Hi, we need a remote control humanoid robot for our toy range, for children from six up. It should walk with legs that really step, glide, turn, talk, light its eyes and fire suction darts from its right arm. We plan on 100,000 a year, built by a contract plant that assembles by hand. Final assembly should need no soldering and one size of screwdriver, and a plug in the wrong socket must do no damage.

It should stand 300 to 370 mm tall with the arms down, be no wider than 300 mm and weigh under 900 g. It plays on hard indoor floors and should glide at 0.15 m/s or more. The left arm should swing with the steps. The right arm goes from hanging to level in 2.5 s at most, and stays there with the power off. Children will twist both arms by force, and that mustn't strip a drive. Head and elbows can be posed by hand. It carries five darts, reloaded by hand, and fires one per command. Keep each dart under 0.08 J and at least 57 mm long, as the toy safety rules ask.

We want half an hour of play per charge, and a full charge from a 5 V USB supply within four hours. Nothing may move while it's charging. The battery must only be reachable with a tool, and its cover mustn't shed loose screws. The handset is a separate job: it sends infrared at 38 kHz. No wires on show, please.

# The design

**What the robot has to carry and push**

At the 900 g limit the robot weighs 8.8 N, so 4.4 N on each foot. Gliding at 0.15 m/s on 26 mm tyres takes 110 rpm. The launcher arm, estimated at 120 g with its centre 75 mm from the shoulder, needs 0.12 × 9.81 × 0.075 = 0.09 N·m when level.

**Stepping without falling over**

| Choice | Option | Verdict |
|---|---|---|
| Walking | Lift each foot | Weight lies 23 mm inside the inner wheel's outer face: 8.8 N × 23 mm = 0.2 N·m to balance at every step. Loses |
| | Motor at the hips, ratchet wheels in the feet | Steps forward, but cannot glide with the legs still. Loses |
| | A motor in each foot, legs swing freely | Walks, glides and turns with two motors. Chosen |
| Raising the arm | Spur gears only | About five 4:1 stages for 1000:1, and no certain hold. Loses |
| | Worm and two spur stages | Holds without power. Chosen |
| Firing | One spring and a turning drum | Must cock, index and line up for each shot. Loses |
| | Five springs, cocked by loading | The motor only trips latches. Chosen |

Both feet stay on the floor. Driving them in turn makes the legs step; driving both makes the robot glide.

**Legs that keep the torso upright**

Hip and ankle are 120 mm apart. Each leg swings 10° either way, so its ankle moves 21 mm each way. A link 16 mm behind the leg makes a parallelogram, which keeps the torso level over a flat foot. A rocker in the pelvis sends one leg back as the other goes forward. The knees are fixed, so thigh and shin are one moulding.

The 16 mm base is short: 0.5 mm of total play would let the torso nod by 1.8°. A spring in each shin presses on the heel and takes up that play. The springs also centre the legs. At about 1.5 N/mm and 24.4 mm lever, two give 2 × 1.5 × 24.4² = 1,800 N·mm/rad, against about 6 N × 120 mm = 720 from the weight above the ankles.

**The foot drive**

A 130-size motor drives through 8:24, 9:36 and 9:36 teeth, 48:1 in all. The wheels turn at about 142 rpm under load, or 0.19 m/s.

Parting the legs to 10° takes about 0.8 N at the floor: (1,800 − 720) × 0.175 rad ÷ 240 mm. The rated 0.025 N·m gives 0.025 ÷ 0.013 = 1.9 N, and the 0.09 N·m peak gives 6.9 N. Against a wall the tyres slip first, since even a friction coefficient of 1 allows only 4.4 N.

A roller carries each toe. A skid 2 mm off the floor catches a backward lean.

**Arms that give way**

The right arm's train is 36 × 50/9 × 45/9 = 1000:1. It is rated at 0.15 N·m, above the 0.09 needed, and turns at 45°/s. The worm's 4.8° lead angle locks it.

A toothed clutch under a spring lets go at about 0.25 N·m when greased, so roughly 2 N at the muzzle slips it once the elbow is against a stop. The end switches work from a lobe on the arm's own shaft, beyond the clutch, so they still read true after a slip.

The left arm needs no motor. A rod from the left leg turns an 8.2 mm crank. The leg's pin moves 2.8 mm up and down, which swings the arm about 20° each way. This arm has its own clutch, at about 0.14 N·m.

Each elbow clicks into six notches, 12° apart. An O-ring gives the neck friction.

**Five darts in one forearm**

The cups are 11.5 mm across. On a 20 mm circle, five bores stand 11.8 mm apart, so the cups just clear each other. A loaded dart holds its spring compressed by 20 mm at 0.19 N/mm: ½ × 190 × 0.02² = 0.038 J.

One cam trips the latches in turn. It needs an estimated 0.01 to 0.02 N·m in short bursts. The small motor gives 0.03 through 180:1, but only 0.008 continuously. A switch, worked five times per turn, stops it after each shot.

**Power and leads**

A 750 mAh lithium cell sits behind a door with two captive screws and a foam pad, which fills a 2 mm gap and gives as the cell swells. The charger's 5 V shuts off the motors' supply.

The leads run inside, but six cross the open back of the right elbow. Before release, a soft TPE sleeve between upper arm and launcher must cover them there; it costs one more mould, and a test must show that the elbow still bends fully and holds in its notches. The upper arm's back lies 31 mm behind the elbow pin, so a 60° bend opens a gap of 2 × 31 × sin 30° = 31 mm there. How the sleeve folds over that length, and how its two ends are held, has still to be worked out. Those to the feet pass the hips. Six pass the 5 mm bore of the right shoulder shaft, and four pass the neck. Most sockets differ in series or number of poles. Speaker and charger share a pitch of 1.25 mm, and with two poles each, swapping them could put 5 V on the voice chip. So the charger has a three-pole plug and socket, with the middle pole empty: its poles span 2.5 mm against the speaker's 1.25, and the plug can't enter the speaker's socket. The speaker's plug might be forced into the charger's wider socket, but the 5 V comes only through the charger's own plug. The two foot plugs and the shoulder plug interchange, and so do those of lamp and shot switch; a swap shows in the final test. The model still lacks the elbow sleeve.

**Materials, and what moulding asks of the shapes**

At 100,000 a year, moulds suit nearly every piece. Shells are split so that most screws enter from behind or from the inner side, with 1.8 mm walls and drafted faces.

| Pieces | Material | Process |
|---|---|---|
| Shells, gearboxes, barrel, wheels, leg links | ABS | Injection moulding |
| Idlers, rocker, rod, shafts, latches, plungers | Acetal (POM) | Injection moulding |
| Crown, axle, middle and cam gears, worms, clutch discs, cam | PA6 | Injection moulding |
| Visor, eye lenses | PC | Injection moulding |
| Darts | PP shaft, TPE cup | Moulding, then overmoulding |
| Tyres | TPE | Injection moulding |
| Wheel axles | Mild steel S235 | Headed from wire, zinc plated |
| Hip axles | Bolt steel 23MnB4 | Headed, grooves rolled, zinc plated |
| Springs | Spring steel | Coiled |
| Cell pad | Foam | Die cut |
| Boards | FR4 | Etched, reflowed |

Every gear mesh and both clutches pair acetal with nylon, which run together better than either on itself. Motors, cell, speaker, switches, pins, clips and screws are bought. Of the screws, 53 are the same 2.6 × 8.

**Closing it up, and opening it again**

The feet are built first. Each leg is then closed on the hip axles, whose two frames are screwed together before the right leg goes on. The pelvis closes round them, and the left arm is hooked to its rod. The chest then lies face down, and head and right arm are laid into it. All leads to the main board are plugged in before the back closes on six screws. The same six open it for repair.

**Check against the brief**

| Target | Verdict |
|---|---|
| Steps, glides, turns, talks, lights its eyes | Foot drives, voice chip, speaker and two green eyes are fitted; to be tested. Whether soles that never lift count as stepping is open |
| 300 to 370 mm tall | Met: about 334 mm |
| Up to 300 mm wide | Met: 268 mm over the shoulder shields |
| Under 900 g | Estimated 800 g; to be weighed |
| 0.15 m/s | 0.19 m/s worked out; to be tested |
| Arm level within 2.5 s, holds without power | 90° ÷ 45°/s = 2 s; hold to be tested |
| Left arm swings with the steps | Met: about 20° each way |
| Forced arms strip nothing | Clutches fitted; to be tested, also dry |
| Head and elbows posed by hand | Head turns 30° each way, elbows bend 60°. The notches hold about 0.11 N·m, above the whole launcher arm's 0.09; their hold once the acetal leaf has crept, and the neck's friction, are to be tested |
| Five darts, one per command | Five carried; firing to be tested |
| Under 0.08 J, at least 57 mm | Met: 0.038 J stored, 65 mm |
| Half an hour of play | Estimated 0.7 h; to be tested |
| Charge within four hours | 0.75 Ah ÷ 0.28 A = 2.7 h, about 3 h with the tail; to be tested |
| Nothing moves on charge | Supply cut by circuit; to be tested |
| Battery only by tool, no loose screws | Met: two screws close the door, and their 2.6 mm threads can't drop through its 2.15 mm holes |
| 38 kHz handset | Receiver behind the visor; range to be tested |
| No soldering at final assembly, one driver size | Met: all 56 screws have the same recess; the cell's socket is soldered in the back beforehand |
| Wrong plug does no damage | The charger's three-pole plug can't enter the speaker's socket; most others are kept apart too, and swaps among the three large motors, and of lamp and shot switch, are to be tested |
| No wires on show | Missed at the right elbow, where bending the arm bares the launcher's leads at the back; met elsewhere |

Some weak spots stay open. The feet roll and never lift, so the legs step but the soles stay on the floor; the buyer must still be asked whether that will do. With 2 mm under the feet, it is a toy for hard, flat floors. The legs have no clutch, so the hips' plastic stops, with a steel axle as their core, take a forced step; what force they bear must be worked out before release. Dry clutches may need nearly twice the torque to slip, so the right arm's gear teeth must be calculated for up to 0.5 N·m, and the left arm's crank and rod for up to 0.28. No joint measures its angle: moves are timed between switches.

design.py (build123d, millimetres) builds the pieces and their assembly, and ends with product, the parts list, where each made piece names the folder of its shop programs. Its other words: bodies: what moves as one, the first standing still; joins: how the copies of a body hold; joints: a tree, each at 0 in the pose drawn; stops: copies that meet at the end of a range; loops: pins that close a linkage; couples: gears, screws, belts and cables; followers: pushed along until they touch; rolls: how it runs on the floor; springs: their two ends; cables: drawn only; order: each copy with the way it comes from, and how far; show: about six seconds of the product at work; along: threaded on before the wire is fixed; bends: pressed aside as the other moves; yearly: how many are made in a year; spec: the ratings, loads, sizes and flows of such a product; drives: what moves each axis; tools: tool points with their payload. Part 1 of 4:

FILE: design.py
"""Remote control humanoid toy robot with a five-dart launcher. It faces -y; its left side is +x."""

import math
from functools import cache

from build123d import *


# ---- Main sizes
leg_x, hip_z, ankle_z = 40, 168, 48
link_y = 16  # the parallel link runs this far behind hip and ankle
torso_y, shoulder_z, arm_x = -5, 260, 92  # the torso's seam and both shoulders lie in torso_y
neck_y = -2
forearm_x, forearm_drop = 10, 50  # a forearm's origin: outboard of and below its shoulder
elbow_y, elbow_z = -15.5, 5  # the elbow pin in a forearm
shield_at, shield_tilt = (4, 0, 18.5), 39

stride, arm_raised, arm_trail, elbow_bend, head_turn = 10, 53, 24, 12, 6  # arm_trail: the left arm behind its crank
neck_range, elbow_range = 30, 60
shoulder_back, shoulder_front = 20, 95  # the right arm's stops; the left arm turns all round on its clutch

# ---- Moulding
wall = 1.8
lean = 0.045  # draft of sculpted skins, 2.6 degrees
slope = 0.026  # draft of plain outer faces, 1.5 degrees
taper = 0.011  # draft of ribs, bosses and bores, 0.6 degrees
shut_off = 0.06  # lean of a notch's sides, along which the mould's halves close on each other, 3.4 degrees
inside_r, root_r = 0.8, 0.5  # radius where walls meet inside, and at the roots of ribs and bosses
play, pin_play, axle_play = 0.25, 0.1, 0.13  # on the diameter of a running fit: between mouldings, on a ground pin, and on a headed axle
grip, pin_grip, light_grip, glue_gap = 0.08, 0.05, 0.02, 0.06  # on the diameter of a pressed peg, of a steel pin, of a knurled shaft in its hub, and of a glued seat

SIDE, FRONT, FLAT = Plane.YZ, Plane.XZ, Plane.XY  # seams, with coordinates (u, v, w): (y, z, x), (x, z, -y), (x, y, z)
CHEST, FACE = FRONT.offset(-torso_y), FRONT.offset(-neck_y)
SUB, KEEP = Mode.SUBTRACT, Mode.INTERSECT


def sin(degrees):
    return math.sin(math.radians(degrees))


def cos(degrees):
    return math.cos(math.radians(degrees))


def polar(centre, radius, degrees):
    return centre[0] + radius * cos(degrees), centre[1] + radius * sin(degrees)


def sheet(*points):
    return Face(Wire.make_polygon(points))


def eased(rows):
    """More rows, on curves that pass through the given ones and never overshoot them."""
    steps = [math.hypot(b[0] - a[0], max(abs(q - p) for p, q in zip(a[1:4], b[1:4]))) for a, b in zip(rows, rows[1:])]
    rates = [[(q - p) / h for p, q in zip(a, b)] for a, b, h in zip(rows, rows[1:], steps)]
    slopes = [rates[0], *([2 * p * q / (p + q) if p * q > 0 else 0 for p, q in zip(a, b)] for a, b in zip(rates, rates[1:])), rates[-1]]
    out, count = [], 2 * len(rows) + 1
    for i in range(count):
        s, k = i * sum(steps) / (count - 1), 0
        while k < len(steps) - 1 and s > steps[k]:
            s, k = s - steps[k], k + 1
        t, h = s / steps[k], steps[k]
        out.append([(1 + 2 * t) * (1 - t) ** 2 * a + t * (1 - t) ** 2 * h * p + t * t * (3 - 2 * t) * b + t * t * (t - 1) * h * q for a, b, p, q in zip(rows[k], rows[k + 1], slopes[k], slopes[k + 1])])
    return out


def flare(rows, k):
    """How fast a body grows at row k: toward -u, toward +u and in height."""
    a, b = rows[max(k - 1, 0)], rows[min(k + 1, len(rows) - 1)]
    return (a[1] - b[1]) / (b[0] - a[0]), (b[2] - a[2]) / (b[0] - a[0]), (b[3] - a[3]) / (b[0] + b[3] * b[5] - a[0] - a[3] * a[5])


def shrunk(rows, by, ends):
    """The rows of the body that lies `by` under the skin. ends: 1 moves that end in as well, 0 leaves it, -1 runs out past it."""
    out = []
    for k, (v, u0, u1, h, n, rise, skew) in enumerate(rows):
        rates = flare(rows, k)
        move = by * sum(s / math.hypot(1, s) for s in rates) / 3
        if k in (0, len(rows) - 1):
            move = by * math.hypot(1, rise, skew) * (ends[0] if k == 0 else -ends[1])
        back, fore, top = (by * math.hypot(1, s) - s * move for s in rates)
        out.append([v + move + rise * by * (0 < k < len(rows) - 1), u0 + back, u1 - fore, h - top, n, rise, skew])
    return [out[0], *(r for r in out[1:-1] if out[0][0] + 0.5 < r[0] < out[-1][0] - 0.5), out[-1]]


def hull(seam, rows, inset=0.0, ends=(1, 1), ruled=False):
    """Half a sculpted body, lofted along v on its seam. A row is (v, u0, u1, height, fullness, rise, skew):
    fullness 2 is an ellipse and 5 nearly square; rise tilts the section toward +v with w, and skew with u."""
    rows = [[*r, 0, 0][:7] for r in rows]
    rows = shrunk(rows, inset, ends) if inset else rows
    rows = rows if ruled else eased(rows)
    curves = []
    for k, (v, u0, u1, h, n, rise, skew) in enumerate(rows):
        mid, half = (u0 + u1) / 2, (u1 - u0) / 2
        draft = lean if ruled else lean * min(math.hypot(1, max(map(abs, flare(rows, k)[:2]))), 2)
        points = []
        for i in range(17):
            c, s = cos(i * 11.25), abs(sin(i * 11.25)) * (0 < i < 16)
            r = (abs(c) ** n + s**n) ** (-1 / n)
            u, w = (half - draft * h * r * s) * r * c, h * r * s
            points.append(seam.from_local_coords((mid + u, v + rise * w + skew * u, w)))
        ways = [(seam.x_dir * (-draft) + seam.y_dir * (rise * way - skew * draft) + seam.z_dir * way) * (h * math.pi / 16) for way in (1, -1)]
        curves.append(Edge.make_spline(points, ways, parameters=list(range(17)), scale=False))
    skin = Shell.make_loft([Wire([c]) for c in curves], ruled=ruled).faces()
    chords = [Edge.make_line(c @ 0, c @ 1) for c in (curves[0], curves[-1])]
    caps = [Face(Wire([c, chord])) for c, chord in zip((curves[0], curves[-1]), chords)]
    rims = [e for f in skin for e in f.edges() if abs(seam.to_local_coords(e @ 0.5).Z) < 1e-4]
    return Solid(Shell([*skin, *caps, Face(Wire([*rims, *chords]))]))


def pad(seam, corners, *levels, along=None):
    """An outline of (u, v) or (u, v, radius) corners, extruded through levels of (w, inset): drafted, stepped or bevelled."""
    along = Vector(along or seam.z_dir)
    flat = [Vector(c[0], c[1]) for c in corners]
    turn = math.copysign(1, sum(a.cross(b).Z for a, b in zip(flat, flat[1:] + flat[:1])))
    rings = []
    for w, inset in levels:
        ring = []
        for k, p in enumerate(flat):
            a, b = (p - flat[k - 1]).normalized(), (flat[(k + 1) % len(flat)] - p).normalized()
            inward = Vector(-a.Y - b.Y, a.X + b.X) * (turn / (1 + a.dot(b)))
            p, convex = p + inward * inset, math.copysign(1, a.cross(b).Z * turn)
            if len(corners[k]) == 2:
                ring.append([p])
                continue
            r = max(corners[k][2] - convex * inset, 0.3)
            centre, run = p + inward * (r * convex), r * abs(a.cross(b).Z) / (1 + a.dot(b))
            ring.append([p - a * run, centre + (p - centre).normalized() * r, p + b * run])
        rings.append([[seam.from_local_coords(p) + along * w for p in corner] for corner in ring])
    wires = [[e for corner, after in zip(ring, ring[1:] + ring[:1]) for e in ([Edge.make_three_point_arc(*corner)] if len(corner) == 3 else []) + [Edge.make_line(corner[-1], after[0])]] for ring in rings]
    faces = [Face(Wire(wires[0])), Face(Wire(wires[-1]))]
    for low, high in zip(wires, wires[1:]):
        for a, b in zip(low, high):
            if a.geom_type == GeomType.LINE:
                faces.append(sheet(a @ 0, a @ 1, b @ 1, b @ 0))
            elif (a.arc_center - b.arc_center).cross(seam.z_dir).length < 1e-6:
                way = (a @ 0 - a.arc_center).cross(a % 0)
                faces.append(Face.revolve(Edge.make_line(a @ 0, b @ 0), math.degrees(a.length / a.radius), Axis(a.arc_center, way)))
            else:
                faces.append(Face.make_surface_from_curves(a, b))
    return Solid(Shell(faces))


def box(u0, u1, v0, v1, radius=None):
    return [(u, v, radius) if radius else (u, v) for u, v in ((u0, v0), (u1, v0), (u1, v1), (u0, v1))]


def both(half):
    """A symmetric outline from its half at u >= 0."""
    return [*half, *((-c[0], *c[1:]) for c in reversed(half) if c[0])]


def spanned(half_rows):
    """Rows of a body that is symmetric in u, from (v, half width, ...)."""
    return [(v, -half, half, *rest) for v, half, *rest in half_rows]


def rib(seam, corners, tip, root):
    """An outline that has its size at w = tip and grows by its draft toward w = root."""
    return pad(seam, corners, (tip, 0), (root, -taper * abs(root - tip)))


def window(seam, corners, floor):
    """A notch in a rim: it has its size at its floor, and opens toward the seam."""
    return pad(seam, corners, (floor, 0), (-1, -shut_off * (floor + 1)))


def creases(solid, way):
    """The sharp edges of a solid: its ridges for way 1, its inside corners for -1."""
    bends = {}
    for face in solid.faces():
        for edge in face.edges():
            bends.setdefault(edge, []).append((face.normal_at(edge @ 0.5), edge % 0.5))
    return [edge for edge, sides in bends.items() if len(sides) == 2 and sides[0][0].get_angle(sides[1][0]) > 20 and way * sides[0][0].cross(sides[1][0]).dot(sides[0][1]) > 0]


def blended(seam, solid, radius):
    """A skin or a room with its ridges rounded, all but those that lie in the seam or behind it."""
    return Part([body.fillet(radius, [edge for edge in creases(body, 1) if seam.to_local_coords(edge @ 0.5).Z > 0.01]) for body in solid.solids()])


def block(seam, corners, base, top, inset=0.0, bevel=0.0):
    """A drafted block with a bevelled top; inset gives the room inside it."""
    if bevel <= 0.6 * inset:
        return pad(seam, corners, (base, inset), (top - inset, inset + slope * (top - inset - base)))
    edge, fall = bevel - 0.6 * inset, slope * (top - bevel - base)
    return pad(seam, corners, (base, inset), (top - inset - edge, inset + fall), (top - inset, inset + fall + edge))


def turned(seam, at, *levels):
    """A round body about the w axis at (u, v), through levels of (w, diameter)."""
    spots = [(levels[0][0], 0), *levels, (levels[-1][0], 0)]
    spots = [p for k, p in enumerate(spots) if k == 0 or p != spots[k - 1]]
    profile = sheet(*(seam.from_local_coords((at[0] + d / 2 * cos(37), at[1] + d / 2 * sin(37), w)) for w, d in spots))
    return Solid.revolve(profile, 360, Axis(seam.from_local_coords((*at, 0)), seam.z_dir))


def post(seam, at, d, tip, root):
    """A boss or a bore that has its diameter at w = tip and grows by its draft toward w = root."""
    return turned(seam, at, (tip, d), (root, d + 2 * taper * abs(root - tip)))


def rod(seam, at, d, start, end):
    return turned(seam, at, (start, d), (end, d))


def on_side(at):
    """The place at (y, z) whose z runs along x."""
    return SIDE.location * Pos(*at)


def above(seam):
    return pad(seam, box(-400, 400, -400, 400), (0, 0), (150, 0))


def flipped(shape, seam):
    """The same piece on the other side of a plane."""
    with BuildPart() as other:
        add(shape.mirror(seam))
    return other.part


def hollowed(seam, skin, room, inside):
    """A half shell: the skin less its room, with the bosses and ribs inside it. Those that are longer stand past the seam."""
    with BuildPart() as half:
        add(skin)
        add(room.cut(*inside), mode=SUB)
        if longer := proud(seam, inside):
            add(longer)
    return half.part


def proud(seam, features):
    """What stands past the seam of these bosses and ribs."""
    return [f - above(seam) for f in features if seam.to_local_coords(f).bounding_box().min.Z < -0.01]


def arc_slot(seam, centre, radius, degrees, swing, width, start, end):
    """A slot along an arc, `swing` degrees to each side."""
    with BuildSketch(seam.offset(start)) as slot:
        SlotArc(Edge.make_three_point_arc(*(polar(centre, radius, degrees + s) for s in (-swing, 0, swing))), width)
    return extrude(slot.sketch, end - start, dir=seam.z_dir, mode=Mode.PRIVATE)


def notch(seam, start, end, d):
    """A round way across a seam, between two (u, v) points."""
    a, b = (seam.from_local_coords((*p, 0)) for p in (start, end))
    return Solid.make_cylinder(d / 2, (b - a).length, Plane(a, x_dir=-seam.z_dir, z_dir=b - a))


# ---- Screws: 2.6 x 8 thread-forming, through a well in one half into a boss of the other, whose tip is a spigot
screw_d, screw_length, head_d, washer_d, pilot_d, clear_d = 2.6, 8, 4.9, 9, 2.15, 2.9
boss_d, well_d, tube_d, spigot, screw_floor = 5.4, 5.4, 8, 1, 1.6
screw_seat = spigot + screw_floor
deep, core_pin = 70, 18  # past any skin; the longest core pin


def blind(seam, at, d, mouth, depth):
    """A hole with a lead-in, which narrows by its draft."""
    return turned(seam, at, (mouth - 0.1, d + 0.7), (mouth + 0.3, d), (mouth + depth, d - 2 * taper * (depth - 0.3)))


def pilot(seam, at, mouth, depth=core_pin):
    return blind(seam, at, pilot_d, mouth, depth)


def pin_hole(seam, at, depth):
    """Holds a steel pin by its end."""
    return post(seam, at, pin_d + 0.02, depth, 0)


def screw_boss(seam, at, tip):
    return post(seam, at, boss_d, tip, deep) - pilot(seam, at, tip)


def screw_post(seam, at, drilled, level=0):
    """The tube round a screw's well, or its boss. They meet `level` past the seam, in the half with the bosses."""
    return post(seam, at, tube_d, -level, deep) if drilled else screw_boss(seam, at, level - spigot)


def screw_well(seam, at, level=0):
    seat, fit = screw_seat - level, boss_d + play
    return turned(seam, at, (-level - 0.1, fit + 0.6), (0.3 - level, fit), (spigot - level, fit), (spigot - level, clear_d), (seat, clear_d), (seat, well_d), (deep, well_d + 2 * taper * (deep - seat)))


def dowel(seam, at, socket):
    """A locating peg on a solid post, or its socket."""
    if socket:
        return post(seam, at, boss_d, 0, deep) - blind(seam, at, 2.8, 0, core_pin)
    return turned(seam, at, (-2.5, 1.8), (-2.1, 2.45), (0, 2.52), (0, 3.6), (deep, 3.6 + 2 * taper * deep))


def screw(washer_d=0, length=screw_length):
    with BuildPart() as blank:
        add(turned(FLAT, (0, 0), (-length, 0.5), (2.1 - length, screw_d), (0, screw_d), (0, head_d), (1.25, head_d), (2.15, 3.3)))
        if washer_d:
            add(rod(FLAT, (0, 0), washer_d, 0, 0.6))
        with Locations((0, 0, 2.15)):
            Box(2.6, 0.6, 2.4, mode=SUB)
            Box(0.6, 2.6, 2.4, mode=SUB)
    return blank.part


def make_screw():
    return screw()


door_screw_length, waist_length, waist_d = 14, 8, 1.9


def make_door_screw():
    """Captive: its thread cuts through the door's narrow hole once, and its waist then runs free in it."""
    with BuildPart() as captive:
        add(screw(length=door_screw_length))
        add(rod(FLAT, (0, 0), screw_d + 1, -waist_length, 0) - rod(FLAT, (0, 0), waist_d, -waist_length, 0), mode=SUB)
    return captive.part


def make_washer_screw():
    return screw(washer_d)


# ---- Gears. Pinions are shifted out and their wheels in by the same amount.
fine, coarse, gear_shift = 0.5, 0.8, 0.35
pinion_teeth, wheel_teeth = 9, 36
pin_d, pin_length = 2, 20
running_bore = pin_d + pin_play
wheel_face, pinion_face = 2.5, 7  # of the idler that all three gearboxes share
worm_d, worm_length = 6, 8


def centres(module, teeth):
    return module * (pinion_teeth + teeth) / 2


def meshed(phase, teeth, other_teeth, direction):
    """Where a tooth of the other gear stands, which lies in that direction from a gear with a tooth at `phase`."""
    return direction + 180 + 180 / other_teeth - (phase - direction) * teeth / other_teeth


def toothed(module, teeth, z):
    """The sketch of an involute gear, with a tooth on +x."""
    shift = gear_shift if teeth < 12 else -gear_shift
    pitch = module * teeth / 2
    base, root, tip = pitch * cos(20), pitch + module * (shift - 1.25), pitch + module * (shift + (0.8 if teeth < 12 else 1))
    involute = lambda r: math.sqrt(max((r / base) ** 2 - 1, 0)) - math.acos(min(base / r, 1))
    half = lambda r: math.degrees((math.pi / 2 + 2 * shift * sin(20) / cos(20) - 0.1) / teeth + involute(pitch) - involute(r))
    foot = max(base, root)
    edges = []
    for k in range(teeth):
        at = lambda r, way, step=0: polar((0, 0), r, (k + step) * 360 / teeth + way * half(r))
        for way in (-1, 1):
            edges.append(Edge.make_three_point_arc(*(at(r, way) for r in (foot, (foot + tip) / 2, tip))))
            if foot > root:
                edges.append(Edge.make_line(at(root, way), at(foot, way)))
        edges += [Edge.make_line(at(tip, -1), at(tip, 1)), Edge.make_line(at(root, 1), at(root, -1, 1))]
    return Pos(0, 0, z) * Face(Wire(edges))


def bore(d, start, end):
    """A straight bore along z with a lead-in at both ends."""
    return turned(FLAT, (0, 0), (start - 0.1, d + 0.6), (start + 0.2, d), (end - 0.2, d), (end + 0.1, d + 0.6))


def press_seat(d, start, end):
    """A blind bore along z with a lead-in; its shaft is pressed home to its floor."""
    return turned(FLAT, (0, 0), (start - 0.1, d + 0.6), (start + 0.2, d), (end, d))


def make_idler():
    with BuildPart() as gear:
        extrude(toothed(fine, wheel_teeth, 0), wheel_face, dir=(0, 0, 1))
        extrude(toothed(fine, pinion_teeth, wheel_face), pinion_face, dir=(0, 0, 1))
        add(bore(running_bore, 0, wheel_face + pinion_face), mode=SUB)
    return gear.part


def dowel_pin(length, d=pin_d):
    with BuildPart() as pin:
        add(turned(FLAT, (0, 0), (0, d - 0.4), (0.2, d), (length - 0.2, d), (length, d - 0.4)))
    return pin.part


def make_pin():
    return dowel_pin(pin_length)


# ---- Motors: (width, across the flats, length, shaft diameter, shaft length, nose diameter, rear boss's length, rear shaft end's length)
motor_130, motor_m20 = (20.1, 15.1, 25, 2, 9.4, 6.15, 2.3, 3.6), (10, 8, 15, 1, 9, 4, 1.5, 1.2)  # the first is the FA-130's drawing
motor_nose, pinion_at = 1.6, 5.5


def motor_case(width, flats, length, shaft_d, shaft, nose_d, tail, shaft_end):
    with BuildPart() as case:
        with BuildSketch():
            Circle(width / 2)
            Rectangle(width, flats, mode=KEEP)
        extrude(amount=-length)
        fillet(case.edges().filter_by(Axis.Z, reverse=True), width / 40)
        add([rod(FLAT, (0, 0), nose_d, 0, motor_nose), rod(FLAT, (0, 0), width / 2, -length - tail, -length)])
        with Locations(*[(x, flats / 2, 2 - length) for x in (-2.5, 2.5)]):
            Box(1.5, 2, 0.4)  # solder tags
        add(rod(FLAT, (0, 0), shaft_d + 0.06, -length - tail, motor_nose), mode=SUB)
        add(rod(FLAT, (0, 0), flats - 1.5, 4 - length, -2), mode=SUB)
    return case.part


def motor_rotor(width, flats, length, shaft_d, shaft, nose_d, tail, shaft_end):
    with BuildPart() as rotor:
        add(turned(FLAT, (0, 0), (-length - shaft_end, shaft_d), (4.1 - length, shaft_d), (4.1 - length, flats - 2.3), (-2.1, flats - 2.3), (-2.1, shaft_d), (shaft - 0.2, shaft_d), (shaft, shaft_d - 0.4)))
    return rotor.part


# ---- Legs. Origin on the floor under the hip. Thigh and shin are one moulding, split down the middle and screwed from the inner side.
thigh_rows = [(112, -22.5, 19, 17, 2.5, 0.72), (122, -24.5, 22, 20, 2.5, 0.52), (138, -25.5, 24, 21, 2.6, 0.15), (160, -25, 25, 20.5, 2.8, 0), (172, -23.5, 24, 19.5, 2.9, -0.03), (180, -19, 19, 17, 2.8, -0.08), (185, -11, 11, 13, 2.6, -0.12), (187, -5, 5, 8, 2.4, -0.15)]
knee_rows = [(100, -19.5, 17.5, 10.5, 3), (118, -19.5, 17.5, 10.5, 3), (136, -19.5, 17.5, 10.5, 3)]
shin_rows = [(28, -23.5, 38, 25, 2.4, 0, -0.2), (60, -22.5, 32, 24, 2.4, 0, -0.15), (85, -22.5, 27, 22, 2.4, 0, -0.04), (103, -23, 22, 20.5, 2.6, -0.01), (109, -22, 21, 19.5, 2.6, -0.03)]
fin_rows = [(46, 17.5, 26, 23.6, 4), (58, 18, 25, 23, 4, -0.02), (74, 18, 24, 19.5, 4, -0.02), (90, 17, 22.5, 13, 4, -0.02)]
shin_hem = [(-40, 49), (50, 31), (50, 0), (-40, 0)]
guard_outline, guard_w = [(-14, 119), (-27.5, 114, 2), (-31, 104, 3), (-28.5, 92, 2), (-14, 92)], 6.5
thigh_plate, thigh_bar = [(-11, 138, 5), (13, 138, 5), (13, 181, 11), (-11, 181, 11)], box(-3, 7, 144, 172, 3.5)
thigh_front = [(-40, 122), (-10, 134), (-10, 171, 5), (-40, 171)]
knee_at, knee_d, knee_w = (1, 109.5), 21, 12
cap_at, cap_d, cap_w, cap_rim_w, cap_face_d = (22, 40), 25, 25, 24, 15
cap_room_d = 15.6, 20.4  # inside the boss that carries a cap: at its floor, and toward the seam
cap_pip_d = 2  # the cap's gate, over a dimple in the strap
gate_land = box(-2, 2, 186, 187.1)  # a flat on top of the thigh, under the pelvis, for the mould's gate
strap_outline = [(-40, 50.5), (20, 33.5), (20, 47.5), (-40, 64.5)]
scoop_d, scoop_w = 45, 16
leg_screws, leg_dowels = [(-17, 148), (-15, 99), (-8, 61)], [(21, 76), (6, 181)]
peg_d = 3.5
knee_peg, strap_pegs = (1, 114.5), [(22, 42), (-12, 50)]
hip, ankle = (0, hip_z), (0, ankle_z)
hip_axle_d, hub_end, ankle_stub_d, link_post_d, link_t, link_bow = 5, -1.5, 6, 8, 3, 5  # both legs hang on one steel axle, and both links on another
drive_r, drive_pin_d, drive_pin_length, drive_root_d, drive_pin_x = 16, 4, 40, 6.4, 5.2  # the steel pin that works rocker and arm rod
rod_x, rod_t = 12, 3
wire_r, wire_angle, wire_hole_d = 13, -62, 6.2  # a foot's plug passes
# A spring in each shin bears on the heel. It takes up the play of ankle, link, hip and rocker, and the two hold the legs together against the body's weight
heel_spring_y, heel_spring_d, heel_spring_wire, heel_spring_top = 24.4, 6.5, 0.8, 69


def spring_pocket(crest, way):
    """The outline of a pocket that opens up or down. The spring rocks on the crest of its floor."""
    y, r = heel_spring_y, heel_spring_d / 2 + 0.25
    return [(y, crest), (y + r, crest - way * 0.75), (y + r + 0.7, crest + way * 3.2), (y - r - 0.7, crest + way * 3.2), (y - r, crest - way * 0.75)]


@cache
def leg_body(inner, inset):
    with BuildPart() as leg:
        add(hull(SIDE, thigh_rows, inset))
        if not inset:
            add(hull(SIDE, thigh_rows, -0.6, (-1, 1)) & block(SIDE, thigh_front, 0, 30))
        if inner:
            add(turned(SIDE, hip, (scoop_w - inset, scoop_d + inset), (30, scoop_d + inset + 6)), mode=SUB)
        else:
            add(block(SIDE, thigh_plate, 8, 21.8, inset, 1.2))
            add(block(SIDE, thigh_bar, 12, 24.3, inset, 1))
        add(hull(SIDE, knee_rows, inset))
        add(hull(SIDE, shin_rows, inset, (-1, 1)))
        add(block(SIDE, guard_outline, 0, guard_w, inset, 0.8))
        add(post(SIDE, knee_at, knee_d + 2.5 - 2 * inset, knee_w - inset, 5))
        if inset:  # leans where it runs out at the hem
            add(turned(SIDE, cap_at, (cap_w - inset, cap_room_d[0]), (3, cap_room_d[1])))
        else:
            add(post(SIDE, cap_at, cap_d - 4, cap_w, 3))
        if not inset:
            add(hull(SIDE, fin_rows))
            add(rib(SIDE, shin_hem, 0, 40), mode=SUB)
    return leg.part


@cache
def leg_half(inner):
    drive_at, step, pin_end = (-drive_r, hip_z), leg_x - rod_x - rod_t - 0.3, drive_pin_x + drive_pin_length - leg_x
    inside = [screw_post(SIDE, at, inner) for at in leg_screws] + [dowel(SIDE, at, inner) for at in leg_dowels]
    inside.append(post(SIDE, ankle, ankle_stub_d + 3.2, tower_w + 0.4, deep))
    y, z, r = heel_spring_y, heel_spring_top, heel_spring_d / 2 + 0.2
    inside += [rib(SIDE, [(y - r - 1.8, z - 3), (y - r - 0.6, z - 3), (y - r, z + 0.7), (y, z), (y + r, z + 0.7), (y + r, z - 3), (40, z - 3), (40, z + 2), (y - r - 1.8, z + 2)], 0, deep), rib(SIDE, box(y - 2, 40, z - 2.8, z + 1), r, deep)]  # the heel spring's seat
    inside += [post(SIDE, drive_at, drive_pin_d + 3.2, 0.1, deep), rib(SIDE, box(-drive_r - 0.7, -drive_r + 0.7, 151.5, 186), 8.5, deep)]
    if inner:
        inside.append(post(SIDE, hip, hip_axle_d + 3.6, hub_end, deep))
    with BuildPart() as half:
        add([hollowed(SIDE, leg_body(inner, 0), leg_body(inner, wall), inside), rib(SIDE, gate_land, 1.4, 0)])
        add(turned(SIDE, ankle, (tower_w, ankle_stub_d + play + 1.4), (tower_w + 0.8, ankle_stub_d + play), (tower_w + 9, ankle_stub_d + play - 0.18)), mode=SUB)
        add([rod(SIDE, knee_peg, peg_d, knee_w - 3, knee_w + 0.5), *(rod(SIDE, at, peg_d, 16, 30) for at in strap_pegs)], mode=SUB)
        if inner:
            add([screw_well(SIDE, at) for at in leg_screws], mode=SUB)
            fit = hip_axle_d + axle_play  # a straight land at each end of the hub, and the draft between them
            add(turned(SIDE, hip, (hub_end - 0.1, fit + 0.6), (hub_end + 0.2, fit), (2.8, fit), (scoop_w - 3, fit + 0.19), (scoop_w - 0.2, fit + 0.19), (scoop_w + 0.1, fit + 0.8)), mode=SUB)
            add(arc_slot(SIDE, hip, link_y, 0, stride - 0.9, link_post_d + 0.45, scoop_w - 7, scoop_w + 1), mode=SUB)  # its ends stop the stride
            add(arc_slot(SIDE, hip, wire_r, wire_angle, stride, wire_hole_d, scoop_w - 3, scoop_w + 1), mode=SUB)
            add(turned(SIDE, drive_at, (scoop_w - 1, drive_root_d), (step, drive_root_d - 0.2)))
            add(turned(SIDE, drive_at, (0, drive_pin_d + 0.9), (0.4, drive_pin_d + 0.36), (step - 2.8, drive_pin_d - pin_grip), (step, drive_pin_d - pin_grip)), mode=SUB)
        else:
            add([blind(SIDE, drive_at, drive_pin_d + 0.12, 0.1, pin_end), post(SIDE, drive_at, 3, 13, 0)], mode=SUB)
    return half.part


def make_left_leg_outer():
    return leg_half(False)


def make_left_leg_inner():
    return flipped(leg_half(True), SIDE)


def make_right_leg_outer():
    return flipped(leg_half(False), SIDE)


def make_right_leg_inner():
    return leg_half(True)


def peg(seam, at, tip, root):
    """A peg that is glued into a hole of peg_d."""
    return turned(seam, at, (tip, peg_d - 0.7), (tip + 0.4, peg_d - glue_gap), (root, peg_d - glue_gap))


def dome(seam, at, base, *profile):
    """A round body whose side is a smooth curve through (w, diameter) points, from its base to the axis."""
    points = [seam.from_local_coords((at[0] + d / 2 * cos(37), at[1] + d / 2 * sin(37), w)) for w, d in profile]
    centre = seam.from_local_coords((*at, base))
    side = Edge.make_spline(points) if len(points) > 3 else Edge.make_three_point_arc(*points)
    return Solid.revolve(Face(Wire([side, Edge.make_line(points[-1], centre), Edge.make_line(centre, points[0])])), 360, Axis(centre, seam.z_dir))


def make_knee_insert():
    """A half dome on the +x side of the knee, standing on the shin's rim."""
    with BuildPart() as insert:
        for inset, mode in ((0, Mode.ADD), (1.4, SUB)):
            d, h = knee_d - 3 * inset, 5.2 - inset
            add(dome(SIDE, knee_at, knee_w, (knee_w, d), (knee_w + 0.68 * h, 0.6 * d), (knee_w + h, 0)) & block(SIDE, box(-20, 20, knee_at[1] + 0.3 + inset, 130), knee_w, 20), mode=mode)
        add(peg(SIDE, knee_peg, knee_w - 2.2, knee_w + 3.4))
    return insert.part


@cache
def make_left_strap():
    """Half an ankle strap with its round end, for the +x side of either leg."""
    band_t, gap = 1.6, 0.2
    with BuildPart() as strap:
        add(hull(SIDE, shin_rows, -gap - band_t) & block(SIDE, strap_outline, 0, 40))
        add(turned(SIDE, cap_at, (cap_rim_w, cap_d), (cap_w + 4.6, cap_d - 0.3), (cap_w + 5.8, cap_d - 2.6), (cap_w + 5.8, cap_face_d + 3), (cap_w + 4.6, cap_face_d), (cap_w + wall, cap_face_d)))
        add(hull(SIDE, shin_rows, -gap), mode=SUB)
        add(turned(SIDE, cap_at, (0, cap_d - 3.2), (cap_w + 3, cap_d - 3.8), (cap_w + 3, cap_face_d + 2.7), (cap_w, cap_face_d + 2.6)), mode=SUB)
        add(pad(SIDE, box(5, 40, 20, 34), (cap_rim_w - 1, 0), (cap_w, 2)), mode=SUB)  # clears the instep
        add([peg(SIDE, strap_pegs[0], cap_w - 2.4, cap_w + 1), peg(SIDE, strap_pegs[1], 17.8, 21.5)])
        add(turned(SIDE, cap_at, (cap_w + wall - 0.7, cap_pip_d + 0.6), (cap_w + wall + 0.1, cap_pip_d + 1.4)), mode=SUB)
    return strap.part


def make_right_strap():
    return flipped(make_left_strap(), SIDE)


def make_ankle_cap():
    with BuildPart() as cap:
        add(turned(FLAT, (0, 0), (0, cap_face_d - 0.6), (0.3, cap_face_d - glue_gap), (2.7, cap_face_d - glue_gap), (3.3, cap_face_d - 4)))
        add(rod(FLAT, (0, 0), cap_face_d - 3, 0, 1.6), mode=SUB)
        add(post(FLAT, (0, 0), cap_pip_d, 0, 1.6))
    return cap.part


def make_leg_link():
    """Bowed forward to pass the knee, with an H section against buckling."""
    length = hip_z - ankle_z
    line = [(0, 0), (0, 9), (-link_bow, 25), (-link_bow, length - 25), (0, length - 9), (0, length)]
    ribbed = [(-link_bow / 4, 13), *line[2:4], (-link_bow / 4, length - 13)]
    strip = lambda points, a, b: [*((u + b, v) for u, v in points), *((u + a, v) for u, v in points[::-1])]
    with BuildPart() as link:
        with BuildSketch():
            Polygon(*strip(line, -3, 3), align=None)
            with Locations(line[0], line[-1]):
                Circle(hip_axle_d / 2 + 2)
        extrude(amount=link_t)
        add([Pos(*at) * bore(hip_axle_d + axle_play, 0, link_t) for at in (line[0], line[-1])], mode=SUB)
        add([pad(FLAT.offset(link_t / 2), strip(ribbed, a, a + 1.7), (-4.5, 0.06), (0, 0), (4.5, 0.06)) for a in (-3.3, 1.6)])
    return link.part


def coil(outer, wire, length):
    with BuildPart() as spring:
        with BuildSketch():
            Circle(outer / 2)
            Circle(outer / 2 - wire, mode=SUB)
        extrude(amount=length)
    return spring.part


def heel_spring_foot(side):
    """Where the heel's seat lies, as seen from the leg."""
    return polar(ankle, heel_spring_y, -side * stride)


# One spring, drawn at the length that it has in each leg: outside, wire, fitted length
left_heel_spring, right_heel_spring = ((heel_spring_d, heel_spring_wire, round(math.dist(heel_spring_foot(s), (heel_spring_y, heel_spring_top)), 2)) for s in (1, -1))


def make_left_heel_spring():
    return coil(*left_heel_spring)


def make_right_heel_spring():
    return coil(*right_heel_spring)


# ---- Feet, split like the legs
sole_rows = [(4, -59, 47, 28.6, 2.8, 0.02), (10, -60, 48, 29.4, 2.8, 0), (16.5, -60, 48, 29.5, 2.8, -0.02)]
instep_rows = [(12, -59.4, 47, 28.7, 2.8), (21, -59, 45, 27, 2.9, -0.02), (27.5, -55, 32.5, 23.3, 2.95, -0.01), (34, -43, 21, 19.5, 2.4, -0.06), (39.5, -26, 17, 14, 2.2, -0.08), (43, -15, 14, 8, 2.1, -0.1)]
tower_outline, tower_w = [(-10, 22), (21, 22), (19.3, 55, 3), (-8, 55, 8)], 12
heel_seat = [(18, 39), (28.2, 45), (29.9, 51), (18, 51)]
instep_panel = [(-35, 35), (-38, 23.5, 8), (-7, 20), (-18, 39.5, 8)]
toe_stud_at, toe_stud_way, toe_stud_d = (17.3, -51.3, 25), (0.62, -0.53, 0.58), 11.5
foot_tie_y, foot_tie_z = 1, 52.8
foot_screws = [(-54, 13.5), (41, 12), (1, 37)]
# The drive: motor, pinion 8, crown 24/9, idler 36/9, axle gear 36; 48 to 1
tyre_d, wheel_d, wheel_w, wheel_x, rim_t, tyre_stretch = 26, 22, 4.6, 12.1, 1, 0.5
axle_d, axle_seat_d, axle_collar_d, axle_seat = 2.5, 3, 4, (-1.5, 4.5)
motor_teeth, crown_teeth = 8, 24
idler_way, crown_way = 163, 185
axle_at = (21, tyre_d / 2)
idler_at = polar(axle_at, centres(fine, wheel_teeth), idler_way)
crown_at = polar(idler_at, centres(fine, wheel_teeth), crown_way)
foot_motor_y, foot_motor_z = crown_at[0] - 13.3, crown_at[1]
foot_idler_x, crown_x, crown_back, crown_end, crown_hub = 7.5, 2.9, 1.4, 5.9, 3.9
case_wall, case_w = 1.3, 11.6
foot_case = [(-40.8, 6.3, 2.1), (1, 6.3), (13, 2, 9), (32, 2, 11), (32, 20.2, 11), (18, 27.5, 11), (4, 27.5, 9), (-1, 24.3), (-40.8, 24.3, 2.1)]
foot_case_screws, foot_case_pegs = [(-22, 27), (11, 30.2)], [(-28, 15), (3, 15)]
roller_d, roller_w = 9, 8
roller_at = (-52, roller_d / 2)
heel_skid = [(35, 4.6), (40.5, 2), (42.5, 2), (46, 4.6)]  # ramped both ways, as high as the gearbox: it catches a lean to the back


def stud(at, way, d, pull, reach):
    """A round stud on a sloping skin, with a tail along the pull, and the dish in its face."""
    top = Plane(at, x_dir=Vector(way).cross(Vector(pull)), z_dir=way)
    foot = Plane(top.origin - Vector(pull) * reach - top.z_dir * 0.6, x_dir=top.x_dir, z_dir=way)
    return Solid.make_loft([Wire.make_circle(d / 2, top), Wire.make_circle(d / 2 + 0.9, foot)]), turned(top, (0, 0), (-0.7, d - 6), (0.5, d - 1.6))


@cache
def foot_body(inset):
    with BuildPart() as foot:
        add(hull(SIDE, sole_rows, inset))
        add(hull(SIDE, instep_rows, inset, (0, 1)))
        add(block(SIDE, tower_outline, 0, tower_w, inset, 1.5))
        if not inset:
            add(hull(SIDE, instep_rows, -0.5, (0, 1)) & block(SIDE, instep_panel, 2, 35))
            add(block(SIDE, heel_seat, 0, heel_spring_d / 2 + 1.7))
    return foot.part


@cache
def foot_half(inner):
    link_at = (link_y, ankle_z)
    boss, dish = stud(toe_stud_at, toe_stud_way, toe_stud_d, (1, 0, 0), 6)
    inside = [screw_post(SIDE, at, inner) for at in foot_screws] + [post(SIDE, at, 5.6, case_w + 0.1, deep) - blind(SIDE, at, 3.15, case_w + 0.1, core_pin) for at in foot_case_pegs]
    inside += [post(SIDE, roller_at, 4.1, roller_w / 2 + 0.3, deep), post(SIDE, link_at, hip_axle_d + 2.8, link_t / 2 + 0.2, deep)]
    with BuildPart() as half:
        add(hollowed(SIDE, foot_body(0) + boss, foot_body(wall), inside))
        add(dish, mode=SUB)
        add(turned(SIDE, ankle, (tower_w - 1, ankle_stub_d), (tower_w + 7, ankle_stub_d - 0.18), (tower_w + 7.5, ankle_stub_d - 1.2)))
        add(post(SIDE, ankle, 2.8, tower_w + 6, tower_w - wall - 0.5), mode=SUB)
        add([rib(SIDE, heel_skid, 6, 0), rib(SIDE, box(roller_at[0] - 2.4, roller_at[0] + 2.4, 2.2, 5.4, 1.2), pin_length / 2 + 1.6, 3)])
        add(pin_hole(SIDE, roller_at, pin_length / 2 + 0.3), mode=SUB)
        add(window(SIDE, box(axle_at[0] - 11.7, axle_at[0] + 11.7, 0, 7.5), wheel_x + wheel_w + 0.7), mode=SUB)  # the wheels' window
        add(turned(SIDE, axle_at, (case_w, tyre_d + 1.4), (wheel_x + wheel_w - 1, tyre_d + 1.2), (wheel_x + wheel_w + 0.5, tyre_d - 0.2)) & rib(SIDE, box(0, 45, axle_at[1], 30), 20, 0), mode=SUB)  # the wheel's arch
        add(window(SIDE, box(0.5, axle_at[0], 0, 7.5), case_w + 0.15), mode=SUB)
        add(window(SIDE, box(roller_at[0] - roller_d / 2 - 0.5, roller_at[0] + roller_d / 2 + 0.5, 0, 7), roller_w / 2 + 0.9) - rod(SIDE, roller_at, 3.9, roller_w / 2 + 0.3, 9), mode=SUB)
        add(rib(SIDE, [(-3, 60), (-3, 50), (10.5, 50), (10.5, 43), (20.9, 43), (20.9, 60)], link_t / 2 + 0.5, -1) - rod(SIDE, link_at, hip_axle_d + 2.6, link_t / 2 + 0.2, 9), mode=SUB)  # for the link and the leads
        add(rib(SIDE, spring_pocket(ankle_z, 1), heel_spring_d / 2 + 0.2, -1), mode=SUB)
        if inner:
            add([screw_well(SIDE, at) for at in foot_screws], mode=SUB)
            add(post(SIDE, link_at, hip_axle_d - 0.1, 8, link_t / 2), mode=SUB)
        else:
            add(turned(SIDE, link_at, (-4.5, hip_axle_d - 1), (-4.1, hip_axle_d - 0.23), (link_t / 2 + 0.3, hip_axle_d - 0.1)))
            add(post(SIDE, link_at, 3, 3.5, tower_w + 1), mode=SUB)
    return half.part


def make_left_foot_outer():
    return foot_half(False)


def make_left_foot_inner():
    return flipped(foot_half(True), SIDE)


def make_right_foot_outer():
    return flipped(foot_half(False), SIDE)


def make_right_foot_inner():
    return foot_half(True)


def case_body(seam, outline, depth, inset):
    return pad(seam, outline, (0, inset), (depth - inset, inset + taper * (depth - inset)))


def case_shell(seam, skin, room, inside):
    """Half a gearbox: its corners are rounded with half the wall inside, and with one wall more outside."""
    return blended(seam, skin, 1.5 * case_wall) - blended(seam, room.cut(*inside), case_wall / 2)


def ear(seam, at, drilled, depth=7.2):
    """A screw's lug on the outside of a gearbox half, and its hole."""
    if drilled:
        return turned(seam, at, (0, boss_d + 0.6), (screw_seat, boss_d + 0.5)), rod(seam, at, clear_d, -1, screw_seat) + post(seam, at, well_d, screw_seat, deep)
    return turned(seam, at, (0, boss_d + 0.6), (depth, boss_d + 0.4)), pilot(seam, at, 0, depth - 1.2)


def foot_case_half(lid):
    """lid: the +x half, on the side of the crown."""
    spacers = [(crown_at, crown_x + crown_end - 0.15 if lid else crown_hub - crown_x - 0.05), (idler_at, foot_idler_x if lid else wheel_face + pinion_face - foot_idler_x)]
    inside = [post(SIDE, at, 4.6, w + 0.2, deep) for at, w in spacers] + [rib(SIDE, box(foot_motor_y + 0.2, foot_motor_y + 1.4, 0, 30), 0, 12)]
    ears = [ear(SIDE, at, lid) for at in foot_case_screws]
    with BuildPart() as half:
        add(case_shell(SIDE, case_body(SIDE, foot_case, case_w, 0), case_body(SIDE, foot_case, case_w, case_wall), inside))
        add([lug - case_body(SIDE, foot_case, case_w, 0.6) for lug, hole in ears])
        add([hole for lug, hole in ears], mode=SUB)
        add([turned(SIDE, at, (case_w - 0.5, 3), (case_w + 2.6, 2.95), (case_w + 3, 2.3)) for at in foot_case_pegs])
        add([pin_hole(SIDE, at, pin_length / 2 + 0.2) for at, w in spacers], mode=SUB)
        add(rod(SIDE, axle_at, axle_d + 0.2, 0, 20), mode=SUB)
        add(notch(SIDE, (foot_motor_y - 1, foot_motor_z), (foot_motor_y + 2, foot_motor_z), motor_130[5] + 0.1), mode=SUB)
        add(notch(SIDE, (foot_motor_y - 28, foot_motor_z), (foot_motor_y - 24, foot_motor_z), motor_130[0] / 2 + 0.1), mode=SUB)  # for the motor's rear boss
        add(rib(SIDE, box(foot_motor_y - 25, foot_motor_y - 21, 21, 26), 4, -1), mode=SUB)  # for the motor's tags
    return half.part


def make_foot_gearbox_lid():
    return foot_case_half(True)


def make_foot_gearbox():
    return flipped(foot_case_half(False), SIDE)


def make_motor_pinion():
    with BuildPart() as pinion:
        extrude(toothed(fine, motor_teeth, 0), motor_130[4] - pinion_at + 0.9, dir=(0, 0, 1))
        add(press_seat(motor_130[3] - light_grip, 0, motor_130[4] - pinion_at), mode=SUB)
    return pinion.part


def make_crown_gear():
    """Its teeth point to -z; the pinion on its back drives the idler."""
    pitch, height = fine * crown_teeth / 2, 1.1
    with BuildPart() as gear:
        add(rod(FLAT, (0, 0), 2 * pitch + 2.4, 0, crown_back))
        with BuildPart(mode=Mode.PRIVATE) as tooth:
            for r, root, tip in ((pitch - 0.3, 0.85, 0.3), (pitch + 1, 1.15, 0.2)):
                with BuildSketch(SIDE.offset(r)):
                    Polygon((-root / 2, 0), (-tip / 2, -height), (tip / 2, -height), (root / 2, 0), align=None)
            loft(ruled=True)
        with PolarLocations(0, crown_teeth):
            add(tooth.part)
        add(post(FLAT, (0, 0), 4, -crown_hub, 0))
        extrude(toothed(fine, pinion_teeth, crown_back), crown_end - crown_back, dir=(0, 0, 1))
        add(bore(running_bore, -crown_hub, crown_end), mode=SUB)
    return gear.part


def make_axle_gear():
    with BuildPart() as gear:
        extrude(toothed(fine, wheel_teeth, 0), 3, dir=(0, 0, 1))
        add(post(FLAT, (0, 0), 6, axle_seat[1] - axle_seat[0], 3))
        add(bore(axle_seat_d - light_grip, 0, axle_seat[1] - axle_seat[0]), mode=SUB)
    return gear.part


axle_half = wheel_x + wheel_w - 1
axle_steps = [(-axle_half, axle_d - 0.6), (0.3 - axle_half, axle_d), (axle_seat[0] - 1, axle_d), (axle_seat[0] - 1, axle_collar_d), (axle_seat[0], axle_collar_d), (axle_seat[0], axle_seat_d), (axle_seat[1], axle_seat_d), (axle_seat[1] + 0.5, axle_d), (axle_half - 0.3, axle_d), (axle_half, axle_d - 0.6)]


def make_axle():
    """Knurled under its gear and its wheels. The gear passes over a wheel's knurl and stops on the collar."""
    with BuildPart() as axle:
        add(turned(FLAT, (0, 0), *axle_steps))
    return axle.part


def make_wheel():
    """A dished wheel; the tyre is stretched on up to its rim. Its hub runs against the gearbox."""
    with BuildPart() as wheel:
        add(turned(FLAT, (0, 0), (0, wheel_d + 1.6), (rim_t, wheel_d + 1.5), (rim_t, wheel_d), (wheel_w, wheel_d - 0.2)))
        add(turned(FLAT, (0, 0), (1.6, wheel_d - 3.2), (wheel_w, wheel_d - 3)), mode=SUB)
        add(turned(FLAT, (0, 0), (case_w + 0.2 - wheel_x, 5.55), (0, 5.6), (wheel_w, 5.45)))
        add(press_seat(axle_d - light_grip, case_w + 0.2 - wheel_x, axle_half - wheel_x), mode=SUB)
    return wheel.part


def make_tyre():
    with BuildPart() as tyre:
        add(turned(FLAT, (0, 0), (rim_t, tyre_d), (wheel_w - 1.2, tyre_d), (wheel_w, tyre_d - 1)))
        add(turned(FLAT, (0, 0), (rim_t, wheel_d - tyre_stretch), (wheel_w, wheel_d - 0.2 - tyre_stretch)), mode=SUB)
    return tyre.part


def make_roller():
    with BuildPart() as roller:
        add(turned(FLAT, (0, 0), (-roller_w / 2, roller_d - 0.6), (0, roller_d), (roller_w / 2, roller_d - 0.6)))
        add(bore(running_bore + 0.1, -roller_w / 2, roller_w / 2), mode=SUB)
    return roller.part


def make_motor():
    return motor_case(*motor_130)


def make_motor_rotor():
    return motor_rotor(*motor_130)


# ---- Pelvis, in the robot's own coordinates. Rows: (z, half width, front depth, back depth, fullness, rise)
pelvis_z = 200
pelvis_rows = [(142, 15, 6, 6, 3, 0.2), (145, 17.5, 14, 14, 3.2, 0.12), (152, 19, 23, 21.5, 3.4, 0.04), (165, 20, 30.5, 26, 3.4, 0), (176, 22, 35, 27, 3.2, 0), (184, 26.5, 36, 27, 2.9, 0), (190, 36, 35, 26.5, 2.5, 0), (196.5, 42, 32.5, 25, 2.3, 0)]
belt_rows = [(192.5, 42.5, 33.5, 26, 2.3, 0.03), (195, 44.5, 35, 27.5, 2.3, 0.01), (197.5, 44.5, 35, 27.5, 2.3, -0.01), (pelvis_z, 43.3, 34, 26.5, 2.3, -0.02)]
belt_groove_z = 196.6
buckle_rows = [(168, 24, 33, 3.2), (178, 29, 36.6, 2.9), (190, 39, 37.2, 2.5), (202, 44, 35.8, 2.3)]
buckle_outline = both([(11.5, 176.5, 2), (25, 192.5, 3), (27, 199.2)])
waist_x, waist_depth, waist_lip = 20, (8, 15.5), 3  # the neck that the torso grips: behind and before the pelvis's seam
waist_flare = 0.8  # the torso's notch grips the waist at its floors, and opens by so much toward the seam, for the mould
pelvis_screws, pelvis_level, frame_screw, tab_w = [(-29, 193.5), (29, 193.5)], 1, (0, 152), 2
drum_d, drum_x, frame_x = 43, 15.8, leg_x - scoop_w - 0.3
drum_screw = polar(hip, 14.3, 84)
hip_clip_x, hip_clip, hip_axle_half = leg_x - hub_end + 0.15, (4, 9, 0.7, 3.34), 44  # E-clip DIN 6799 4: groove, outside, thickness, mouth
rocker_t, rocker_arm, rocker_lip, rocker_h = 4, 8, 2.25, 10
rocker_pin_y, rocker_pin_length, rocker_seat_y = -25, 20, -10.8
crank_r, crank_pin_d, rod_w = 8.2, 5, 6
rod_length = math.hypot(torso_y + crank_r + drive_r, shoulder_z - hip_z)


def faced(rows, front):
    """Rows of the front or the back half."""
    return [(v, -half, half, fore if front else aft, n, rise) for v, half, fore, aft, n, rise in rows]


def clamp_post(seam, at, drilled):
    """A screw post that clamps a tab of 2 x tab_w between its tube and four ribs on its boss."""
    if drilled:
        return screw_post(seam, at, True, -tab_w)
    ribs = [rib(seam, box(at[0] - u, at[0] + u, at[1] - v, at[1] + v), tab_w, deep) for u, v in ((0.6, 4), (4, 0.6))]
    return post(seam, at, boss_d, -tab_w - spigot, deep).fuse(*ribs) - pilot(seam, at, -tab_w - spigot)


@cache
def pelvis_body(front, inset):
    with BuildPart() as pelvis:
        add(hull(FRONT, faced(pelvis_rows, front), inset, (1, 0)))
        add(hull(FRONT, faced(belt_rows, front), inset))
        if not inset:
            add(block(FRONT, box(-waist_x, waist_x, pelvis_z - 1, pelvis_z + 4), 0, waist_depth[front]))
            add(block(FRONT, box(-waist_x - waist_lip, waist_x + waist_lip, pelvis_z + 2.4, pelvis_z + 5.2), 0, waist_depth[front] + 2.4))
            add(pad(FRONT, box(-60, 60, belt_groove_z - 0.8, belt_groove_z + 0.8), (-1, 0), (40, 0.35)) - hull(FRONT, faced(belt_rows, front), 0.5), mode=SUB)
        if front:
            add(hull(FRONT, spanned(buckle_rows), inset, (0, 0)) & block(FRONT, buckle_outline, 22, 45, inset))
    return pelvis.part

def pelvis_half(front):
    inside = [screw_post(FRONT, at, not front, pelvis_level) for at in pelvis_screws] + [clamp_post(FRONT, frame_screw, not front)]
    inside += [rib(FRONT, box(u - half, u + half, v + 2, pelvis_z), start, deep) for u, v in pelvis_screws for half, start in [(0.6, 1.5) if front else (3, 0)]]
    if front:
        tip = drive_r + rocker_t / 2 + 0.2
        boss = post(FRONT, hip, drive_pin_d + 3.6, tip, deep) + rib(FRONT, box(-0.7, 0.7, hip_z - 11, hip_z + 14), tip + 1, deep)
        inside.append(boss - blind(FRONT, hip, drive_pin_d + 0.15, tip, 0.2 - rocker_pin_y - tip) - post(FRONT, hip, 3, 29.5, tip))  # for the rocker's pin
    with BuildPart() as half:
        add(hollowed(FRONT, pelvis_body(front, 0), pelvis_body(front, wall), inside))
        add([notch(FRONT, (s * 13, hip_z), (s * 50, hip_z), drum_d + 0.5) for s in (1, -1)], mode=SUB)
        add(window(FRONT, box(wall - waist_x + 0.8, waist_x - wall - 0.8, pelvis_z - 3.5, pelvis_z + 8), waist_depth[front] - wall), mode=SUB)
        if not front:
            add([screw_well(FRONT, at, pelvis_level) for at in pelvis_screws] + [screw_well(FRONT, frame_screw, -tab_w)], mode=SUB)
    return half.part


def make_pelvis_front():
    return pelvis_half(True)


def make_pelvis_back():
    return flipped(pelvis_half(False), FRONT)


def hip_frame(drilled):
    """The drum between pelvis and thigh. It seats both axles; the two frames are screwed together and trap the rocker's pin."""
    link_at, step, r, fit = (link_y, hip_z), leg_x - link_t / 2 - 0.3, hip_axle_d / 2 + 1.7, hip_axle_d + axle_play
    with BuildPart() as frame:
        add(turned(SIDE, hip, (drum_x, drum_d), (frame_x - 0.8, drum_d - 0.3), (frame_x, drum_d - 1.9)))
        add(blended(SIDE.offset(drum_x), post(SIDE, hip, drum_d - 3.5, frame_x - wall, drum_x), inside_r), mode=SUB)
        add(rib(SIDE, [(rocker_seat_y, hip_z - r, 1), (r, hip_z - r, r - 0.2), (r, hip_z + r, r - 0.2), (rocker_seat_y, hip_z + r, 1)], 0, frame_x - 1))
        add(turned(SIDE, hip, (-0.1, fit + 1), (0.3, fit + 0.42), (frame_x - 3, fit), (frame_x - 0.3, fit), (frame_x + 0.1, fit + 0.6)), mode=SUB)
        add(rib(SIDE, box(rocker_seat_y + 1.6, -r - 0.3, hip_z - 2.3, hip_z + 2.3, 1), 3.8, frame_x + 1), mode=SUB)
        add(notch(SIDE, (rocker_seat_y - 1, hip_z), (rocker_pin_y + rocker_pin_length, hip_z), drive_pin_d + 0.04), mode=SUB)
        add([turned(SIDE, link_at, (frame_x - 1, link_post_d), (frame_x, link_post_d), (step, link_post_d - 0.32)), rib(SIDE, [(link_y - r, hip_z - r, r - 0.2), (20.2, hip_z - r), (20.2, hip_z + r), (link_y - r, hip_z + r, r - 0.2)], drum_x + 0.5, frame_x - 1)])
        add(turned(SIDE, link_at, (drum_x + 0.4, fit + 0.7), (drum_x + 0.8, fit + 0.1), (frame_x - 2.8, fit), (frame_x, fit), (step, fit + 0.32)), mode=SUB)
        add(arc_slot(SIDE, hip, drive_r, 180, stride + 1, drive_root_d + 0.7, frame_x - 2.5, frame_x + 1), mode=SUB)
        add(rod(SIDE, polar(hip, wire_r, wire_angle), wire_hole_d, frame_x - 2.5, frame_x + 1), mode=SUB)
        add(pad(SIDE, box(-tab_w, tab_w, 147, 157), (0, 0.06), (5, 0), (frame_x - 1, -0.22)))
        add(notch(SIDE, (-5, frame_screw[1]), (5, frame_screw[1]), boss_d + 0.35), mode=SUB)
        add(post(SIDE, drum_screw, *((tube_d, 0) if drilled else (boss_d, -spigot)), frame_x - 1))
        add(screw_well(SIDE, drum_screw) if drilled else pilot(SIDE, drum_screw, -spigot, 22), mode=SUB)
    return frame.part


def flip(at):
    """A place on a seam, as seen from the seam's other side."""
    return at[0], -at[1]


def make_left_hip_frame():
    return hip_frame(False)


def make_right_hip_frame():
    return flipped(hip_frame(True), SIDE)


hip_grooves = [(s * hip_clip_x, s * (hip_clip_x + hip_clip[2] + 0.05)) for s in (-1, 1)]


def make_hip_axle():
    """A groove near each end takes an E-clip, outside a leg's hub or a link's eye."""
    with BuildPart() as axle:
        add(turned(FLAT, (0, 0), (-hip_axle_half, hip_axle_d - 0.8), (0.4 - hip_axle_half, hip_axle_d), (hip_axle_half - 0.4, hip_axle_d), (hip_axle_half, hip_axle_d - 0.8)))
        add([rod(FLAT, (0, 0), hip_axle_d + 1, *groove) - rod(FLAT, (0, 0), hip_clip[0], *groove) for groove in hip_grooves], mode=SUB)
    return axle.part


def e_clip(groove, outside, thickness, mouth):
    with BuildPart() as clip:
        add(coil(outside, (outside - groove) / 2, thickness))
        Box(outside, mouth, 3 * thickness, align=(Align.MIN, Align.CENTER, Align.CENTER), mode=SUB)
    return clip.part


def make_hip_clip():
    return e_clip(*hip_clip)


def make_drive_pin():
    return dowel_pin(drive_pin_length, drive_pin_d)


def make_rocker_pin():
    return dowel_pin(rocker_pin_length, drive_pin_d)


rocker_angle = math.degrees(math.asin(drive_r * sin(stride) / rocker_arm))


def make_rocker():
    """A see-saw in line with the legs' drive pins; a fork at each end straddles one of them between two round lips."""
    gap = (drive_pin_d / 2 + rocker_lip + 0.03) / cos(rocker_angle)
    lip, hub = (rocker_arm, gap), drive_pin_d / 2 + 1.8
    back = polar(lip, rocker_lip, 270 - rocker_angle - 8)
    prong = [(0, hub), (hub, back[1] + (back[0] - hub) * math.tan(math.radians(rocker_angle + 8))), back, lip, polar(lip, rocker_lip, 35), (5, rocker_h - 0.5), (0, rocker_h)]
    with BuildPart() as rocker:
        with BuildSketch():
            Polygon(*prong, align=None)
            Rectangle(hub, gap, align=Align.MIN)
            with Locations(lip):
                Circle(rocker_lip)
            mirror(about=Plane.YZ)
            mirror(about=Plane.XZ)
        extrude(amount=rocker_t)
        add(post(FLAT, (0, 0), 2 * hub - 0.6, drive_r + rocker_t / 2 + rocker_seat_y - 0.3, rocker_t))
        add(bore(drive_pin_d + pin_play, 0, drive_r + rocker_t / 2 + rocker_seat_y - 0.3), mode=SUB)
    return rocker.part


def make_arm_rod():
    with BuildPart() as link:
        with BuildSketch():
            with Locations((rod_length / 2, 0)):
                Rectangle(rod_length, rod_w)
            for x, d in ((0, drive_pin_d), (rod_length, crank_pin_d)):
                with Locations((x, 0)):
                    Circle(d / 2 + 1.8)
                    Circle((d + play) / 2, mode=SUB)
        extrude(amount=rod_t)
    return link.part


# ---- Torso. The belly's plates overlap in arches; the breastplate stands over the chest.
belly_rows = [(200.1, 36, 27.5, 24, 2.4, 0.02), (201, 37, 30.5, 25, 2.4, 0.23), (201.5, 38, 32, 26, 2.4, 0.22), (203.5, 40, 37.5, 27, 2.4, 0.33), (204, 41.5, 39, 28, 2.4, 0.32), (210, 45.5, 43.5, 29, 2.4, 0.36), (210.5, 47, 45, 30, 2.4, 0.35), (219.5, 52.5, 47.5, 30.3, 2.4, 0.34), (226, 53, 47, 30, 2.4, 0.32)]
chest_rows = [(219.3, 54, 49, 31.5, 2.4, 0.335), (232, 61, 51, 33, 2.5, 0.28), (248, 65, 52, 34, 2.6, 0.12), (268, 65, 52, 34, 2.7, -0.08), (283, 63, 51.5, 33, 2.7, -0.22), (291, 57, 51, 31, 2.6, -0.29), (295, 49, 50, 29, 2.5, -0.32)]
torso_room_rows = [(202.2, 32, 25.5, 21.5, 2.4, 0.02), (204, 35.5, 30, 23.4, 2.4, 0.19), (206.3, 39, 35.3, 25, 2.4, 0.3), (211.7, 44.2, 41.6, 27, 2.4, 0.36), (221.5, 52.3, 46.6, 29, 2.4, 0.34), (226, 56.4, 48.5, 30.3, 2.47, 0.31), (232.5, 59, 49, 31, 2.5, 0.28), (248, 63, 50, 32, 2.6, 0.12), (268, 63, 50, 32, 2.7, -0.08), (282.5, 61, 49.6, 31, 2.7, -0.22), (289.8, 55.3, 49, 29, 2.6, -0.29), (293.2, 48.5, 48, 27.5, 2.5, -0.32)]
back_rise = -0.05
plate_rows = [(226, 72, 53, 3.8), (250, 72, 57.5, 3.5), (266, 71, 56.5, 3.2, -0.06), (283, 68, 55, 2.9, -0.21), (292, 61, 54, 2.7, -0.29), (296.5, 52, 53.5, 2.5, -0.33)]
plate_edge = both([(0, 251.5, 95), (56, 233, 2), (68, 238, 2), (64, 262, 30), (59, 302)])
plate_face = [(0.6, 253.2), (14, 251.5, 60), (55.5, 237.5, 2), (62.5, 240, 2), (59.5, 262, 30), (55, 302), (50.5, 302), (48.5, 283.5, 15), (29, 271.5, 45), (0.6, 270.3)]
plate_step = 1.1
chest_stud_at, chest_stud_way, chest_stud_d = (53, -50.7, 271), (0.42, -0.83, 0.36), 13
socket_d, socket_x = 41, 70  # the round boss that each arm leaves from
socket_lugs, belly_button = (-15, -5.5, 5.5, 15), (0, 204.5)
shaft_d, saddle_x = 12, 50
pack_outline, pack_w = box(-37, 37, 217, 290, 6), 41
cell_size, cell_x, cell_z, door_t = (42, 25, 9), -3.8, 237.5, 2.2
cell_pad, cell_pad_r, swelling_room = (34, 18, 3), 3, 2  # a foam pad on the door holds the cell, and gives as it swells
cell_pocket, door_outline, door_screws = box(-25.5, 25.5, cell_z - 13, cell_z + 13, 1), box(-33.5, 33.5, cell_z - 16, cell_z + 16, 3), [(-29.3, cell_z), (29.3, cell_z)]
speaker_at, speaker_d, unit_h = (0, 271.5), 28, 7  # speaker, switch and socket stand equally high under one clamp
switch_at, usb_at, clamp_screws = (-24, 266), (24, 266), [(-23, 279), (23, 279)]
clamp_x, clamp_z, clamp_bay, clamp_rib, clamp_notch = 31, (264.8, 286), 9.8, 1.2, 3.2  # a ribbed bay round switch and socket, and a notch for the switch's middle tag
torso_screws, torso_level, waist_screws = [(s * x, z) for s in (1, -1) for x, z in ((52, 231), (55.5, 281))], 6, [(33, 214), (-33, 214)]
board_size, board_at, board_w, board_t, board_holes = (56, 38), (12, 257), 33, 1.6, [(24, -15), (-24, 15)]
# The keyed sockets on the main board: (u, v, turn, pins, pitch)
# Those of 1 and 1.2 mm pitch are JST SH and ACH, whose plugs pass the shoulder shaft, the neck post and the launcher's holes one at a time.
sockets = {
    "cell": (-22, -15, 0, 2, 2), "power": (-13.5, -14.4, 0, 2, 2.5), "right foot": (8.5, -15.5, 0, 2, 1.5), "left foot": (15.5, -15.5, 0, 2, 1.5),
    "launcher": (24.3, -7.6, 90, 2, 1.2), "lamp": (24.3, -1.4, 90, 2, 1), "shot": (24.3, 4.8, 90, 2, 1), "shoulder": (24.3, 12, 90, 2, 1.5),
    "switches": (14, 15.5, 0, 6, 1.5), "head": (2.5, 15.3, 0, 4, 1), "speaker": (-9.3, 15.3, 0, 2, 1.25), "charger": (-16.8, 15.5, 0, 3, 1.25),
}
